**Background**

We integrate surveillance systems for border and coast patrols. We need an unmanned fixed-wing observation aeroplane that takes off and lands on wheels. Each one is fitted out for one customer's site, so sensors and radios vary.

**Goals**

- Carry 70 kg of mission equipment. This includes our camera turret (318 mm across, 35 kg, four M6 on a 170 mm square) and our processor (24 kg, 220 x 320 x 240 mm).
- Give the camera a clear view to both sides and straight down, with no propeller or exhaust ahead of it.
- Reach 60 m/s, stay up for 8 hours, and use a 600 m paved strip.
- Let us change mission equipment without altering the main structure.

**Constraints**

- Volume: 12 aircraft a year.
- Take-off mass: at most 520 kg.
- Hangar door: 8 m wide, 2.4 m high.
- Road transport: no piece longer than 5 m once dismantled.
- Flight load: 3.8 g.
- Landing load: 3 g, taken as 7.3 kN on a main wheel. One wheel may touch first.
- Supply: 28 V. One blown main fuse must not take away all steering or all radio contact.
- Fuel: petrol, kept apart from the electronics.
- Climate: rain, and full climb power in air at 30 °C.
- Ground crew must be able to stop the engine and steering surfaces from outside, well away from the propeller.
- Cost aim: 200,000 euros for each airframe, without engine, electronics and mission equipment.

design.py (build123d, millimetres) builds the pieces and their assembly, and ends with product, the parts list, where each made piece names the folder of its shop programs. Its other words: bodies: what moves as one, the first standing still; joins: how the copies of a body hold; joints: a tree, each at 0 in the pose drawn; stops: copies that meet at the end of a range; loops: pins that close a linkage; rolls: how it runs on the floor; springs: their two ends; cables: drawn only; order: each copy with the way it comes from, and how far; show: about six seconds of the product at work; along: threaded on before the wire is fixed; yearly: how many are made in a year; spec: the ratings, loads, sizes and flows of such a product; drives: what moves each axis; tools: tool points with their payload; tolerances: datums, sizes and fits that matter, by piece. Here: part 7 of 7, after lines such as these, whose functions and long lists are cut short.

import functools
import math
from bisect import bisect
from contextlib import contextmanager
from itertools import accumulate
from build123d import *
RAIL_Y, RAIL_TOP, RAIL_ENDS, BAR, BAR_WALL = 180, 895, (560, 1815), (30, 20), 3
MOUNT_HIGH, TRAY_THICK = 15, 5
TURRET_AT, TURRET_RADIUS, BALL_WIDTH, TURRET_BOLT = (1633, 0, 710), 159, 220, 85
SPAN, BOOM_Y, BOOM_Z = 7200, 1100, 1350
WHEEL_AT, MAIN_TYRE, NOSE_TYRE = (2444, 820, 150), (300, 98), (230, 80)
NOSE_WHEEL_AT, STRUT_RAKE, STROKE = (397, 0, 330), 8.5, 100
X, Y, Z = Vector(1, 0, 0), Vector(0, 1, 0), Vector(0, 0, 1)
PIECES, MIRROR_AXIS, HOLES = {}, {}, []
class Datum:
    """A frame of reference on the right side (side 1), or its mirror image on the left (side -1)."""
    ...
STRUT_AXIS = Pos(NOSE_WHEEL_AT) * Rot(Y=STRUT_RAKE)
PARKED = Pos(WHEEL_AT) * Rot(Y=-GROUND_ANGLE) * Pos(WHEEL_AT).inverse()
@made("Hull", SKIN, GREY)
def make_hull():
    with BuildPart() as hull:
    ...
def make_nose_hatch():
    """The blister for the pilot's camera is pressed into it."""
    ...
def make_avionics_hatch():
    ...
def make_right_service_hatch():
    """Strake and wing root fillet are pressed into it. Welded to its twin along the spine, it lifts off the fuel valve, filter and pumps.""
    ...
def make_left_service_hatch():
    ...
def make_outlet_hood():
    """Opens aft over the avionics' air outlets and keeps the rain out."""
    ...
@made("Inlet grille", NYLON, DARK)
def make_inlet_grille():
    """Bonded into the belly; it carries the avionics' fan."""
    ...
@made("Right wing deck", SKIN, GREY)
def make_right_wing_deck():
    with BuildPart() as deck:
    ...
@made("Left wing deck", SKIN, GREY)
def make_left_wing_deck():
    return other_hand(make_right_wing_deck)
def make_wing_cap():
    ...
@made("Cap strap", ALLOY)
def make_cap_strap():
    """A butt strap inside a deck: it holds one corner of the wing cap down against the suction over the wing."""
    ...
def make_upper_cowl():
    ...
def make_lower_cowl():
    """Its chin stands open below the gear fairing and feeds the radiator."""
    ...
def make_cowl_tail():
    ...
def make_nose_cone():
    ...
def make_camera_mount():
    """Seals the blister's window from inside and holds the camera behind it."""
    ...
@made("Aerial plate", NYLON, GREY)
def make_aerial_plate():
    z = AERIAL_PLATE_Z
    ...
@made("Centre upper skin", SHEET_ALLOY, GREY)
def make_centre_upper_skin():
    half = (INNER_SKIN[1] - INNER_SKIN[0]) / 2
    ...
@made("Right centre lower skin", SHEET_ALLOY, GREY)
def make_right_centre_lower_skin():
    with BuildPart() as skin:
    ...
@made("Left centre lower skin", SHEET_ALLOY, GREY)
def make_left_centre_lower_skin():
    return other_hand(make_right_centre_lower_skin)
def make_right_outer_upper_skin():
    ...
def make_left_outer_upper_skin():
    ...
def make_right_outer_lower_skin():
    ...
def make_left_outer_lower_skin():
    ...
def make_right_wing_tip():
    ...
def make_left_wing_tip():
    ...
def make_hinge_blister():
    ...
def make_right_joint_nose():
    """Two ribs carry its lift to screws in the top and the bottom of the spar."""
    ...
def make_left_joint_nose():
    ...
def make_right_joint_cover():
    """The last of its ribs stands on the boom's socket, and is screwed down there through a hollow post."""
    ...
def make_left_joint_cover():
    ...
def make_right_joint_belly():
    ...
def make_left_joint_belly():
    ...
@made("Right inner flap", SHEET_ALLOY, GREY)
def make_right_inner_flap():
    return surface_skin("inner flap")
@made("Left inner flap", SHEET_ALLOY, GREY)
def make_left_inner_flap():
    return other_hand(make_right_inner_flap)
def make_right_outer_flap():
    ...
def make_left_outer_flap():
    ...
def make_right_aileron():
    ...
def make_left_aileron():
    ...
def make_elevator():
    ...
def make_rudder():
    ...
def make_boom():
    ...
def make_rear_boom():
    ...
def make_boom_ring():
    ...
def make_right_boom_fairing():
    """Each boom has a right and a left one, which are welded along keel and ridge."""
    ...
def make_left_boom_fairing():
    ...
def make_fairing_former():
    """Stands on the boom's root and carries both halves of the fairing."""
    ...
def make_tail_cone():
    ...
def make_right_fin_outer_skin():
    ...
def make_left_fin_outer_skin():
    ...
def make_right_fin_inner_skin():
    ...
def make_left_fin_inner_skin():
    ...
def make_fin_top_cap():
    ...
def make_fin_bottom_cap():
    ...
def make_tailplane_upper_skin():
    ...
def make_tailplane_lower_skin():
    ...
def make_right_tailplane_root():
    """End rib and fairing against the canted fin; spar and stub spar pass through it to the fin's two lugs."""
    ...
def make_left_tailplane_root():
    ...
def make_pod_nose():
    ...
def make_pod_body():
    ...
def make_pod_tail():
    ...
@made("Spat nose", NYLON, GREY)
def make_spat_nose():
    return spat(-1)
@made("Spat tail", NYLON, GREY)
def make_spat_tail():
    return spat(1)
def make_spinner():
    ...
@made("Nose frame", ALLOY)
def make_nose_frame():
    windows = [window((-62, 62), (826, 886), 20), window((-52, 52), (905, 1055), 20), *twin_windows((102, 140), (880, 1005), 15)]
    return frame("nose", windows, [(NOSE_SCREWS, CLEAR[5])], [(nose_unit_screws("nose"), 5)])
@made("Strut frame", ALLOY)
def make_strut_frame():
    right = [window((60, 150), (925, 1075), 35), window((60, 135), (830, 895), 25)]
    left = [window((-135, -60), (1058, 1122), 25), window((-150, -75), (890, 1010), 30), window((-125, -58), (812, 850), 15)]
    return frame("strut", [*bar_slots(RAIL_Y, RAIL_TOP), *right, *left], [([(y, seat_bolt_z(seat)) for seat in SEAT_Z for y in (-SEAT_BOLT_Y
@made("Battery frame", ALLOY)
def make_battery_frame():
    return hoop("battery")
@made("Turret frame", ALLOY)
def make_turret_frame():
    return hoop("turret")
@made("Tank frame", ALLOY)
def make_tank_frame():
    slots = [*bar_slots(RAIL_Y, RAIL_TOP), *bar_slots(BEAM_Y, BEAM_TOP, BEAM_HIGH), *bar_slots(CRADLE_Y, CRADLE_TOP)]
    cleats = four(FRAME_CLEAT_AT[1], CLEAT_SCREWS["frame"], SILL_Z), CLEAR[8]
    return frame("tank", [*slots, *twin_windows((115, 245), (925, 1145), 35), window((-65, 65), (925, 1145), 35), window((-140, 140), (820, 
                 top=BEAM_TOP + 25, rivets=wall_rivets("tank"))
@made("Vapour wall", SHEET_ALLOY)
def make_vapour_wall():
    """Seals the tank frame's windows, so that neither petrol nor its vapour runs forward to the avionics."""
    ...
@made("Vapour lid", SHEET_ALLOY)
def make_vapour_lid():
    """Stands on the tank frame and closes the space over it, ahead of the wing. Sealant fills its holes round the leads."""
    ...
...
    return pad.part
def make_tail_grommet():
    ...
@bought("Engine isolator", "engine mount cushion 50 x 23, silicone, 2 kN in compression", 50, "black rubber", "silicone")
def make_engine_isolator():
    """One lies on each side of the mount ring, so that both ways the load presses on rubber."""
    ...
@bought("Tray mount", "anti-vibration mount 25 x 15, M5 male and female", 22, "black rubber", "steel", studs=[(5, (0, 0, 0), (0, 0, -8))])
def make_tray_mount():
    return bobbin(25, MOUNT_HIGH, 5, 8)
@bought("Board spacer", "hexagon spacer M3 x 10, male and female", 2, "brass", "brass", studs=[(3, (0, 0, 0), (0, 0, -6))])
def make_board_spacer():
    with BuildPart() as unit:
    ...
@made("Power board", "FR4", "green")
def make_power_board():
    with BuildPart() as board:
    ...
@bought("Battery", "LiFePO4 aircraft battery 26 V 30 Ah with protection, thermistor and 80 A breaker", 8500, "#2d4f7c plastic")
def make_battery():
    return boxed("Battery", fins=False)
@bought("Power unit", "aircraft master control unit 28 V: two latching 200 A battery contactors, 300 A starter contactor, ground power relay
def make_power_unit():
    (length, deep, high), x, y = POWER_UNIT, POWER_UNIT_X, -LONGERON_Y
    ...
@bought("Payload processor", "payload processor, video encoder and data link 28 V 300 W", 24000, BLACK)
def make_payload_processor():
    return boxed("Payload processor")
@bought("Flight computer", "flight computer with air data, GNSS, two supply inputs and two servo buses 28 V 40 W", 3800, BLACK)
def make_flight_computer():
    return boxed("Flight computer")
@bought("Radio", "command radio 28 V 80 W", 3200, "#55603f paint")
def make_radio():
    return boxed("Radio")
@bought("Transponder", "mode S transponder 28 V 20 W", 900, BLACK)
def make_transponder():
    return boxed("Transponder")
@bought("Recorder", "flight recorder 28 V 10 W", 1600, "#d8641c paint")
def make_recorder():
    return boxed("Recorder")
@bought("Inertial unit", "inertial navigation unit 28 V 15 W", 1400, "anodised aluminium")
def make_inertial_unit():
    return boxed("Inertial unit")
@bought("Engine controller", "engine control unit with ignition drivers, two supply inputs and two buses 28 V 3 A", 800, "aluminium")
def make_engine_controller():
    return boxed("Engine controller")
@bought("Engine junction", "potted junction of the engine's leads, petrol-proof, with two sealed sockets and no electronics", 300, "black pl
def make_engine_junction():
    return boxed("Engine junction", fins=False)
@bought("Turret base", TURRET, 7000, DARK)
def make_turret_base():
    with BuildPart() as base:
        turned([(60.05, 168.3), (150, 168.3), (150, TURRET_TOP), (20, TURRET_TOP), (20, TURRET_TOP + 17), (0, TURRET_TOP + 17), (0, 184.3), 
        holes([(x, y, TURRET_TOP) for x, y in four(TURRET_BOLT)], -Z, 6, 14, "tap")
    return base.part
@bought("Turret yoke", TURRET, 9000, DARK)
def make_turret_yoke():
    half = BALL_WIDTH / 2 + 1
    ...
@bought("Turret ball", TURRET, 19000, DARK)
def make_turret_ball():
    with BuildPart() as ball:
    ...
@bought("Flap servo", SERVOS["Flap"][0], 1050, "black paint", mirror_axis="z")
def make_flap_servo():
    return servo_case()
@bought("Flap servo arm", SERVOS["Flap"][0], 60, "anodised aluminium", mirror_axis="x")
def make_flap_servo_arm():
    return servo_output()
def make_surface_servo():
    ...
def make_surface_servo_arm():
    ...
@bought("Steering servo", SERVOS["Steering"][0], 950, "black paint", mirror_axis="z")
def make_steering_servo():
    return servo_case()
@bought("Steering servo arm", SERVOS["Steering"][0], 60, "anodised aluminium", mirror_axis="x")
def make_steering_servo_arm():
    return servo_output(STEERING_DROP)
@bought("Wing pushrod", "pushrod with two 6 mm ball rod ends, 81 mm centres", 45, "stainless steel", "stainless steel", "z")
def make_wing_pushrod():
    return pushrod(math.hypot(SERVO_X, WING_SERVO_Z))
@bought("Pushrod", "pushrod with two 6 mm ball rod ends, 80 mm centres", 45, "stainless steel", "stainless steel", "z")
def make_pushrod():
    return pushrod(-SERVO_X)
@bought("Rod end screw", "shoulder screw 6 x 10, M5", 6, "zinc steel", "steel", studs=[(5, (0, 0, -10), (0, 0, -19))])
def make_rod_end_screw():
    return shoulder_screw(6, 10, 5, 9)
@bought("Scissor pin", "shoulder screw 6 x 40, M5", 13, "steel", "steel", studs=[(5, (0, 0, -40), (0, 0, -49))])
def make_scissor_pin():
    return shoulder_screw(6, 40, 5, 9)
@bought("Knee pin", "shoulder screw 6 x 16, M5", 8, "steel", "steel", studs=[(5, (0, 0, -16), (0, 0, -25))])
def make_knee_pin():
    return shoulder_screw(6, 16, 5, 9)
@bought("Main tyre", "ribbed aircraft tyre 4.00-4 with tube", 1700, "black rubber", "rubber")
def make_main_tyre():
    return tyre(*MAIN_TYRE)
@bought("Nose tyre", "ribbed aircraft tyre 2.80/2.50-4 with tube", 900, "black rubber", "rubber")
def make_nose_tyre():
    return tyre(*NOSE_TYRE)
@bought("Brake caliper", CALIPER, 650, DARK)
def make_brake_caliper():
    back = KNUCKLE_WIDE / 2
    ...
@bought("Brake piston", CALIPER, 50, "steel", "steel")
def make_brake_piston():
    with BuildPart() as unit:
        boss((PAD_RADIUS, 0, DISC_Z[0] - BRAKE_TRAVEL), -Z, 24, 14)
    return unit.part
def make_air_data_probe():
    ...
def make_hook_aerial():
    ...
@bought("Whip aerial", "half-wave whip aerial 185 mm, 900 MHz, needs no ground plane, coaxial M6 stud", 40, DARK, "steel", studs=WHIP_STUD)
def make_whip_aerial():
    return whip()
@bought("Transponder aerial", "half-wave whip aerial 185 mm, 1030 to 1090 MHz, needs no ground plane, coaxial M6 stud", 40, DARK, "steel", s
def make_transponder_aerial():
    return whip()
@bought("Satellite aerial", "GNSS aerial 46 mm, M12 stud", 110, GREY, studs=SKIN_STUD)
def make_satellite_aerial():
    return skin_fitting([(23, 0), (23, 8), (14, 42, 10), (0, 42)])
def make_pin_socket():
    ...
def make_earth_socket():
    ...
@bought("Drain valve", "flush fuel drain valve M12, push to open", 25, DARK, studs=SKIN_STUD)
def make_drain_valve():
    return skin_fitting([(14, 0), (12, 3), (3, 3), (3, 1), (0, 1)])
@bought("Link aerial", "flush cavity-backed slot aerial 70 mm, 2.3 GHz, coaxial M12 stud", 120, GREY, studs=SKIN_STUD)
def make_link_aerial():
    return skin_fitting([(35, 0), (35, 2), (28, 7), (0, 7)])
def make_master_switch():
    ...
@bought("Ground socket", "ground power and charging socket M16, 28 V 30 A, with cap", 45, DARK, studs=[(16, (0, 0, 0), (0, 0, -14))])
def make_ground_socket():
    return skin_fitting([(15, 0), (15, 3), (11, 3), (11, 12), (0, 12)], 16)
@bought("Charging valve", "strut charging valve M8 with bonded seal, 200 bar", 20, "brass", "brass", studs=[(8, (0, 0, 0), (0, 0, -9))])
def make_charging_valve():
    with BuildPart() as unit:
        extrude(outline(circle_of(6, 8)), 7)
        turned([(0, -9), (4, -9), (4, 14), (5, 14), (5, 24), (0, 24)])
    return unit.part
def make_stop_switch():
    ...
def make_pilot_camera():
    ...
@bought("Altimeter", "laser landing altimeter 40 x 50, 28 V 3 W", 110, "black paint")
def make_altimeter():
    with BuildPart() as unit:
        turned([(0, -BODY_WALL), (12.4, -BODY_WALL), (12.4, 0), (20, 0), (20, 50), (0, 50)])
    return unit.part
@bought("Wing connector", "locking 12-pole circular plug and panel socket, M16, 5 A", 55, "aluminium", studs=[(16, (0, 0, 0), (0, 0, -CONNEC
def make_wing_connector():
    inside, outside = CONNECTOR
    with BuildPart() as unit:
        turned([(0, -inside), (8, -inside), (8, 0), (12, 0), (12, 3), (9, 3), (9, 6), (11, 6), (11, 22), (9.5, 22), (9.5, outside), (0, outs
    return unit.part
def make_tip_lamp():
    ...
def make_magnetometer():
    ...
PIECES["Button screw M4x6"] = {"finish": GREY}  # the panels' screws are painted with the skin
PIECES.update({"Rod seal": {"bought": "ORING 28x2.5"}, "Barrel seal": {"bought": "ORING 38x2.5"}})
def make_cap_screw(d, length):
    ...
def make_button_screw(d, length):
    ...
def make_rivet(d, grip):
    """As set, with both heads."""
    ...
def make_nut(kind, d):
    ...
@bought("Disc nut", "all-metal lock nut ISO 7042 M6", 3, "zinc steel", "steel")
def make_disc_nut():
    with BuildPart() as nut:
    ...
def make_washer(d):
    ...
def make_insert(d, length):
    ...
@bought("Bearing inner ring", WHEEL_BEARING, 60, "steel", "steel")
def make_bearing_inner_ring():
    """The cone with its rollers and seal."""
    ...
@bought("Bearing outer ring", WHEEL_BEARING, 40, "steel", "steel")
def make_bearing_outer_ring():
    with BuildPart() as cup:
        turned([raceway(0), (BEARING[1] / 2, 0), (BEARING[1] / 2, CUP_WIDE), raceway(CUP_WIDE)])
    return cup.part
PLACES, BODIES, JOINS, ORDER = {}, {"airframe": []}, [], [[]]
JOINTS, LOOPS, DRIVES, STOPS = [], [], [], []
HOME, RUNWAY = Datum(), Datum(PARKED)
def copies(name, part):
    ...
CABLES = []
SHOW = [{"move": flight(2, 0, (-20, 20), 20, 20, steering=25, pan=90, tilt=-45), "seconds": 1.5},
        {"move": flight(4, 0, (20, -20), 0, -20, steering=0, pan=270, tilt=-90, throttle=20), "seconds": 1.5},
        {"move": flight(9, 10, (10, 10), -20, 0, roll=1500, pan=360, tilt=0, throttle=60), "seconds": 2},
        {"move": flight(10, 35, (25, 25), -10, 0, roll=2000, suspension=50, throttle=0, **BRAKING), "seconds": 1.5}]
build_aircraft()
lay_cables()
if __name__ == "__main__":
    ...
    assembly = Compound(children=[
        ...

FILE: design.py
        *copies("Shroud cleat", make_shroud_cleat()),  # Shroud cleat
        *copies("Right outer lower skin", make_right_outer_lower_skin()),  # Right outer lower skin
        *copies("Right outer upper skin", make_right_outer_upper_skin()),  # Right outer upper skin
        *copies("Right outer flap", make_right_outer_flap()),  # Right outer flap
        *copies("Outer flap rib 2", make_outer_flap_rib_2()),  # Outer flap rib 2
        *copies("Outer flap rib 1", make_outer_flap_rib_1()),  # Outer flap rib 1
        *copies("Outer flap rib 3", make_outer_flap_rib_3()),  # Outer flap rib 3
        *copies("Surface servo", make_surface_servo()),  # Surface servo
        *copies("Surface servo arm", make_surface_servo_arm()),  # Surface servo arm
        *copies("Right aileron", make_right_aileron()),  # Right aileron
        *copies("Aileron rib 2", make_aileron_rib_2()),  # Aileron rib 2
        *copies("Aileron rib 1", make_aileron_rib_1()),  # Aileron rib 1
        *copies("Aileron rib 3", make_aileron_rib_3()),  # Aileron rib 3
        *copies("Outer flap rod", make_outer_flap_rod()),  # Outer flap rod
        *copies("Right wing tip", make_right_wing_tip()),  # Right wing tip
        *copies("Tip lamp", make_tip_lamp()),  # Tip lamp
        *copies("Hinge blister", make_hinge_blister()),  # Hinge blister
        *copies("Spar pin", make_spar_pin()),  # Spar pin
        *copies("Left outer spar", make_left_outer_spar()),  # Left outer spar
        *copies("Left outer rear spar", make_left_outer_rear_spar()),  # Left outer rear spar
        *copies("Left outer lower skin", make_left_outer_lower_skin()),  # Left outer lower skin

        *copies("Left outer upper skin", make_left_outer_upper_skin()),  # Left outer upper skin
        *copies("Left outer flap", make_left_outer_flap()),  # Left outer flap
        *copies("Left aileron", make_left_aileron()),  # Left aileron
        *copies("Left wing tip", make_left_wing_tip()),  # Left wing tip
        *copies("Tailplane spar", make_tailplane_spar()),  # Tailplane spar
        *copies("Tailplane rib", make_tailplane_rib()),  # Tailplane rib
        *copies("Lug rib", make_lug_rib()),  # Lug rib
        *copies("Stub spar", make_stub_spar()),  # Stub spar
        *copies("Tailplane nose tube", make_tailplane_nose_tube()),  # Tailplane nose tube
        *copies("Tailplane web", make_tailplane_web()),  # Tailplane web
        *copies("Tailplane lower skin", make_tailplane_lower_skin()),  # Tailplane lower skin
        *copies("Tailplane upper skin", make_tailplane_upper_skin()),  # Tailplane upper skin
        *copies("Pod nose", make_pod_nose()),  # Pod nose
        *copies("Pod body", make_pod_body()),  # Pod body
        *copies("Pod tail", make_pod_tail()),  # Pod tail
        *copies("Magnetometer", make_magnetometer()),  # Magnetometer
        *copies("Right tailplane root", make_right_tailplane_root()),  # Right tailplane root
        *copies("Elevator", make_elevator()),  # Elevator
        *copies("Tail surface rib", make_tail_surface_rib()),  # Tail surface rib
        *copies("Tail horn rib", make_tail_horn_rib()),  # Tail horn rib
        *copies("Left tailplane root", make_left_tailplane_root()),  # Left tailplane root
        *copies("Elevator rod", make_elevator_rod()),  # Elevator rod
        *copies("Right fin root tube", make_right_fin_root_tube()),  # Right fin root tube
        *copies("Fin spar", make_fin_spar()),  # Fin spar
        *copies("Fin root rib", make_fin_root_rib()),  # Fin root rib
        *copies("Fin post", make_fin_post()),  # Fin post
        *copies("Tailplane lug", make_tailplane_lug()),  # Tailplane lug
        *copies("Tailplane rear lug", make_tailplane_rear_lug()),  # Tailplane rear lug
        *copies("Tail grommet", make_tail_grommet()),  # Tail grommet
        *copies("Right fin inner skin", make_right_fin_inner_skin()),  # Right fin inner skin
        *copies("Fin lower rib", make_fin_lower_rib()),  # Fin lower rib
        *copies("Fin upper rib", make_fin_upper_rib()),  # Fin upper rib
        *copies("Right fin outer skin", make_right_fin_outer_skin()),  # Right fin outer skin
        *copies("Tail cone", make_tail_cone()),  # Tail cone
        *copies("Rudder", make_rudder()),  # Rudder
        *copies("Rudder end rib", make_rudder_end_rib()),  # Rudder end rib
        *copies("Fin top cap", make_fin_top_cap()),  # Fin top cap
        *copies("Fin bottom cap", make_fin_bottom_cap()),  # Fin bottom cap
        *copies("Rudder rod", make_rudder_rod()),  # Rudder rod
        *copies("Boom", make_boom()),  # Boom
        *copies("Boom ring", make_boom_ring()),  # Boom ring
        *copies("Rear boom", make_rear_boom()),  # Rear boom
        *copies("Fairing former", make_fairing_former()),  # Fairing former
        *copies("Right boom fairing", make_right_boom_fairing()),  # Right boom fairing
        *copies("Left boom fairing", make_left_boom_fairing()),  # Left boom fairing
        *copies("Boom spigot", make_boom_spigot()),  # Boom spigot
        *copies("Left fin root tube", make_left_fin_root_tube()),  # Left fin root tube
        *copies("Left fin inner skin", make_left_fin_inner_skin()),  # Left fin inner skin
        *copies("Left fin outer skin", make_left_fin_outer_skin()),  # Left fin outer skin
        *copies("Right joint belly", make_right_joint_belly()),  # Right joint belly
        *copies("Right joint cover", make_right_joint_cover()),  # Right joint cover
        *copies("Right joint nose", make_right_joint_nose()),  # Right joint nose
        *copies("Left joint belly", make_left_joint_belly()),  # Left joint belly
        *copies("Left joint cover", make_left_joint_cover()),  # Left joint cover
        *copies("Left joint nose", make_left_joint_nose()),  # Left joint nose
        *copies("Wing cap", make_wing_cap()),  # Wing cap
        *copies("Filler grommet", make_filler_grommet()),  # Filler grommet
        *copies("Nose cone", make_nose_cone()),  # Nose cone
        *copies("Air data probe", make_air_data_probe()),  # Air data probe
        *copies("Hook aerial", make_hook_aerial()),  # Hook aerial
        *copies("Stop switch", make_stop_switch()),  # Stop switch
        *copies("Nose hatch", make_nose_hatch()),  # Nose hatch
        *copies("Camera mount", make_camera_mount()),  # Camera mount
        *copies("Pilot camera", make_pilot_camera()),  # Pilot camera
        *copies("Avionics hatch", make_avionics_hatch()),  # Avionics hatch
        *copies("Outlet hood", make_outlet_hood()),  # Outlet hood
        *copies("Master switch", make_master_switch()),  # Master switch
        *copies("Right service hatch", make_right_service_hatch()),  # Right service hatch
        *copies("Left service hatch", make_left_service_hatch()),  # Left service hatch
        *copies("Upper cowl", make_upper_cowl()),  # Upper cowl
        *copies("Pin socket", make_pin_socket()),  # Pin socket
        *copies("Earth socket", make_earth_socket()),  # Earth socket
        *copies("Lower cowl", make_lower_cowl()),  # Lower cowl
        *copies("Cowl tail", make_cowl_tail()),  # Cowl tail
        *copies("Spinner backplate", make_spinner_backplate()),  # Spinner backplate
        *copies("Propeller", make_propeller()),  # Propeller
        *copies("Crush plate", make_crush_plate()),  # Crush plate
        *copies("Spinner stem", make_spinner_stem()),  # Spinner stem
        *copies("Spinner", make_spinner()),  # Spinner
        *copies("Button screw M4x6", make_button_screw(4, 6)),  # Button screw M4x6
        *copies("Button screw M4x8", make_button_screw(4, 8)),  # Button screw M4x8
        *copies("Button screw M4x10", make_button_screw(4, 10)),  # Button screw M4x10
        *copies("Button screw M4x16", make_button_screw(4, 16)),  # Button screw M4x16
        *copies("Button screw M4x25", make_button_screw(4, 25)),  # Button screw M4x25
        *copies("Button screw M4x30", make_button_screw(4, 30)),  # Button screw M4x30
        *copies("Button screw M5x8", make_button_screw(5, 8)),  # Button screw M5x8
        *copies("Button screw M6x12", make_button_screw(6, 12)),  # Button screw M6x12
        *copies("Button screw M8x20", make_button_screw(8, 20)),  # Button screw M8x20
        *copies("Cap screw M3x8", make_cap_screw(3, 8)),  # Cap screw M3x8
        *copies("Cap screw M4x10", make_cap_screw(4, 10)),  # Cap screw M4x10
        *copies("Cap screw M4x45", make_cap_screw(4, 45)),  # Cap screw M4x45
        *copies("Cap screw M5x8", make_cap_screw(5, 8)),  # Cap screw M5x8
        *copies("Cap screw M5x12", make_cap_screw(5, 12)),  # Cap screw M5x12
        *copies("Cap screw M5x16", make_cap_screw(5, 16)),  # Cap screw M5x16
        *copies("Cap screw M6x12", make_cap_screw(6, 12)),  # Cap screw M6x12
        *copies("Cap screw M6x16", make_cap_screw(6, 16)),  # Cap screw M6x16
        *copies("Cap screw M6x18", make_cap_screw(6, 18)),  # Cap screw M6x18
        *copies("Cap screw M6x20", make_cap_screw(6, 20)),  # Cap screw M6x20
        *copies("Cap screw M6x55", make_cap_screw(6, 55)),  # Cap screw M6x55
        *copies("Cap screw M6x90", make_cap_screw(6, 90)),  # Cap screw M6x90
        *copies("Cap screw M8x16", make_cap_screw(8, 16)),  # Cap screw M8x16
        *copies("Cap screw M8x18", make_cap_screw(8, 18)),  # Cap screw M8x18
        *copies("Cap screw M8x20", make_cap_screw(8, 20)),  # Cap screw M8x20
        *copies("Cap screw M8x25", make_cap_screw(8, 25)),  # Cap screw M8x25
        *copies("Cap screw M8x35", make_cap_screw(8, 35)),  # Cap screw M8x35
        *copies("Cap screw M8x40", make_cap_screw(8, 40)),  # Cap screw M8x40
        *copies("Cap screw M8x55", make_cap_screw(8, 55)),  # Cap screw M8x55
        *copies("Cap screw M8x90", make_cap_screw(8, 90)),  # Cap screw M8x90
        *copies("Cap screw M10x20", make_cap_screw(10, 20)),  # Cap screw M10x20
        *copies("Cap screw M10x30", make_cap_screw(10, 30)),  # Cap screw M10x30
        *copies("Cap screw M10x35", make_cap_screw(10, 35)),  # Cap screw M10x35
        *copies("Cap screw M10x80", make_cap_screw(10, 80)),  # Cap screw M10x80
        *copies("Cap screw M12x30", make_cap_screw(12, 30)),  # Cap screw M12x30
        *copies("Cap screw M12x40", make_cap_screw(12, 40)),  # Cap screw M12x40
        *copies("Cap screw M12x50", make_cap_screw(12, 50)),  # Cap screw M12x50
        *copies("Rivet 3x1.3", make_rivet(3, 1.3)),  # Rivet 3x1.3
        *copies("Rivet 3x2.1", make_rivet(3, 2.1)),  # Rivet 3x2.1
        *copies("Rivet 3x5.6", make_rivet(3, 5.6)),  # Rivet 3x5.6
        *copies("Rivet 3x5.8", make_rivet(3, 5.8)),  # Rivet 3x5.8
        *copies("Rivet 3x6.5", make_rivet(3, 6.5)),  # Rivet 3x6.5
        *copies("Rivet 3x7.2", make_rivet(3, 7.2)),  # Rivet 3x7.2
        *copies("Rivet 3x11.2", make_rivet(3, 11.2)),  # Rivet 3x11.2
        *copies("Rivet 4x3.4", make_rivet(4, 3.4)),  # Rivet 4x3.4
        *copies("Rivet 4x4.7", make_rivet(4, 4.7)),  # Rivet 4x4.7
        *copies("Rivet 4x5.4", make_rivet(4, 5.4)),  # Rivet 4x5.4
        *copies("Rivet 4x5.7", make_rivet(4, 5.7)),  # Rivet 4x5.7
        *copies("Insert M4x8", make_insert(4, 8)),  # Insert M4x8
        *copies("Insert M5x10", make_insert(5, 10)),  # Insert M5x10
        *copies("Insert M6x12", make_insert(6, 12)),  # Insert M6x12
        *copies("Lock nut M5", make_nut("Lock nut", 5)),  # Lock nut M5
        *copies("Lock nut M6", make_nut("Lock nut", 6)),  # Lock nut M6
        *copies("Lock nut M8", make_nut("Lock nut", 8)),  # Lock nut M8
        *copies("Lock nut M12", make_nut("Lock nut", 12)),  # Lock nut M12
        *copies("Lock nut M16", make_nut("Lock nut", 16)),  # Lock nut M16
        *copies("Thin nut M12", make_nut("Thin nut", 12)),  # Thin nut M12
        *copies("Thin nut M16", make_nut("Thin nut", 16)),  # Thin nut M16
        *copies("Washer M5", make_washer(5)),  # Washer M5
        *copies("Washer M12", make_washer(12)),  # Washer M12
        *copies("Washer M16", make_washer(16)),  # Washer M16
    ])

product = {
    "name": "Twin-boom surveillance aircraft",
    "yearly": 12,

    "pieces": PIECES,
    "bodies": BODIES,
    "joins": JOINS,
    # On the bench each saddle is lined up on its frame by the pilot holes and screwed tight; the dowels' holes are drilled out and reamed H7 through both. The two are marked as a pair.
    "tolerances": {"together": [["Gear saddle", "Gear frame"], ["Gear saddle", "Leg frame"]]},
    "joints": JOINTS,
    "loops": LOOPS,
    "stops": STOPS,
    "drives": DRIVES,
    "springs": [{"copy": "Strut spring-1", "from": ["suspension", Datum(PARKED * STRUT_AXIS).point(0, 0, SPRING_SEATS[0])], "to": ["steering", Datum(PARKED * STRUT_AXIS).point(0, 0, SPRING_SEATS[1])]}],
    "tools": [{"on": "Turret plate-1", "at": RUNWAY.point(TURRET_AT[0], 0, RAIL_TOP + MOUNT_HIGH), "payload_kg": 70}],
    "rolls": {"along": [-1, 0, 0], "wheels": [["right wheel", "Main tyre-1"], ["left wheel", "Main tyre-2"], ["nose wheel", "Nose tyre-1"]]},
    # Sources: the 2 kW generator (28 V 71 A, 80 A fuse), two 26 V 30 Ah batteries and the ground socket meet in the power unit, on 10 mm feeders. The master switch sets and resets its
    #   latching contactors, so a broken lead changes nothing. It feeds the starter (own contactor and 150 A fuse, dead unless cranking) and the payload processor (10.7 A, 15 A fuse).
    # Returns: a black 10 mm lead from each battery, and one from the engine's case for generator and starter, to the power unit's return bar. The bonded airframe carries no current.
    # Right and left bus: 28 V, each from the power unit through its own diodes, 50 A fuse and 7 mm leads to the M5 terminals of its half of the power board; 45 A at the peak, 22 A running.
    #   Each half has its own terminated data pair (125 kbit/s). Both flight computers and the engine controller hang on both halves; either half alone keeps an aileron, an elevator, a rudder and a radio.
    # Drive rails: three on each half (STOP_GROUPS; 10, 12 and 13.5 A at the peak), each through the rest contact of a 16 A relay. Each pole of the stop switch on the nose pulls in the relays
    #   of one half, and so cuts servos, turret, ignition and fuel. In flight the coils of each half carry only the 1.3 mA that passes the resistor across its pole;
    #   the board reads this current and reports it to the flight computers, which so watch the lead. No open fuse, plug or lead of the stop circuit can drop a rail. The brakes stay on the buses.
    # Every load has its own fuse and keyed socket (OUTLETS), and a lead with 28 V, return and, but for lamps and fans, the data pair:
    #   four flap servos (3 A, own brake), two aileron, two elevator, two rudder servos and the steering servo (4 A): driver and encoder built in, 5 A fuses, 5 mm leads;
    #   two brake calipers (3 A, driver built in): 5 A, 4 mm leads down the legs; turret (pan and tilt motors, encoders, slip ring; 7 A): 10 A, 8 mm lead and a video coax;
    #   engine controller (6.4 A, two 6 mm leads), whose two 6 mm multicore cables part at the engine junction into 3 mm leads; these drive two spark plugs, injector, throttle servo, two fuel pumps, fuel valve, oil pump and starter solenoid,
    #   and read the speed pickups, the temperatures and the starter interlock;
    #   on the buses: flight computers, radios, transponder, recorder, inertial unit, magnetometer, air data probe, altimeter, fuel gauge, pilot camera, tip lamps, radiator fan and bay fan.
    # The leads of each outer panel and each boom part at a 12-pole connector under the joint cover.
    "cables": CABLES,
    "order": ORDER[0],
    "show": SHOW,
    "spec": {"grams": 370000,
             "size": [5850, SPAN, 2160], "volts": 28,  # standing on unloaded gear, with the probe; in level flight it is 5985 long and 1880 high
             "loads": [{"on": "Main axle-1", "newtons": 7300, "way": Z, "at": WHEEL_AT},  # landing at 3 g
                       {"on": "Nose axle-1", "newtons": 2700, "way": Z, "at": RUNWAY.point(NOSE_WHEEL_AT)},
                       {"on": "Right outer spar-1", "newtons": 4600, "way": RUNWAY.way(Z)},  # an outer panel's lift at 3.8 g
                       {"on": "Tailplane spar-1", "newtons": 1600, "way": RUNWAY.way(-Z)},  # full elevator at 60 m/s
                       {"on": "Fin post-1", "newtons": 940, "way": Y},  # a side gust at 60 m/s
                       {"on": "Propeller shaft-1", "newtons": 1000, "way": RUNWAY.way(-X)}]},
}
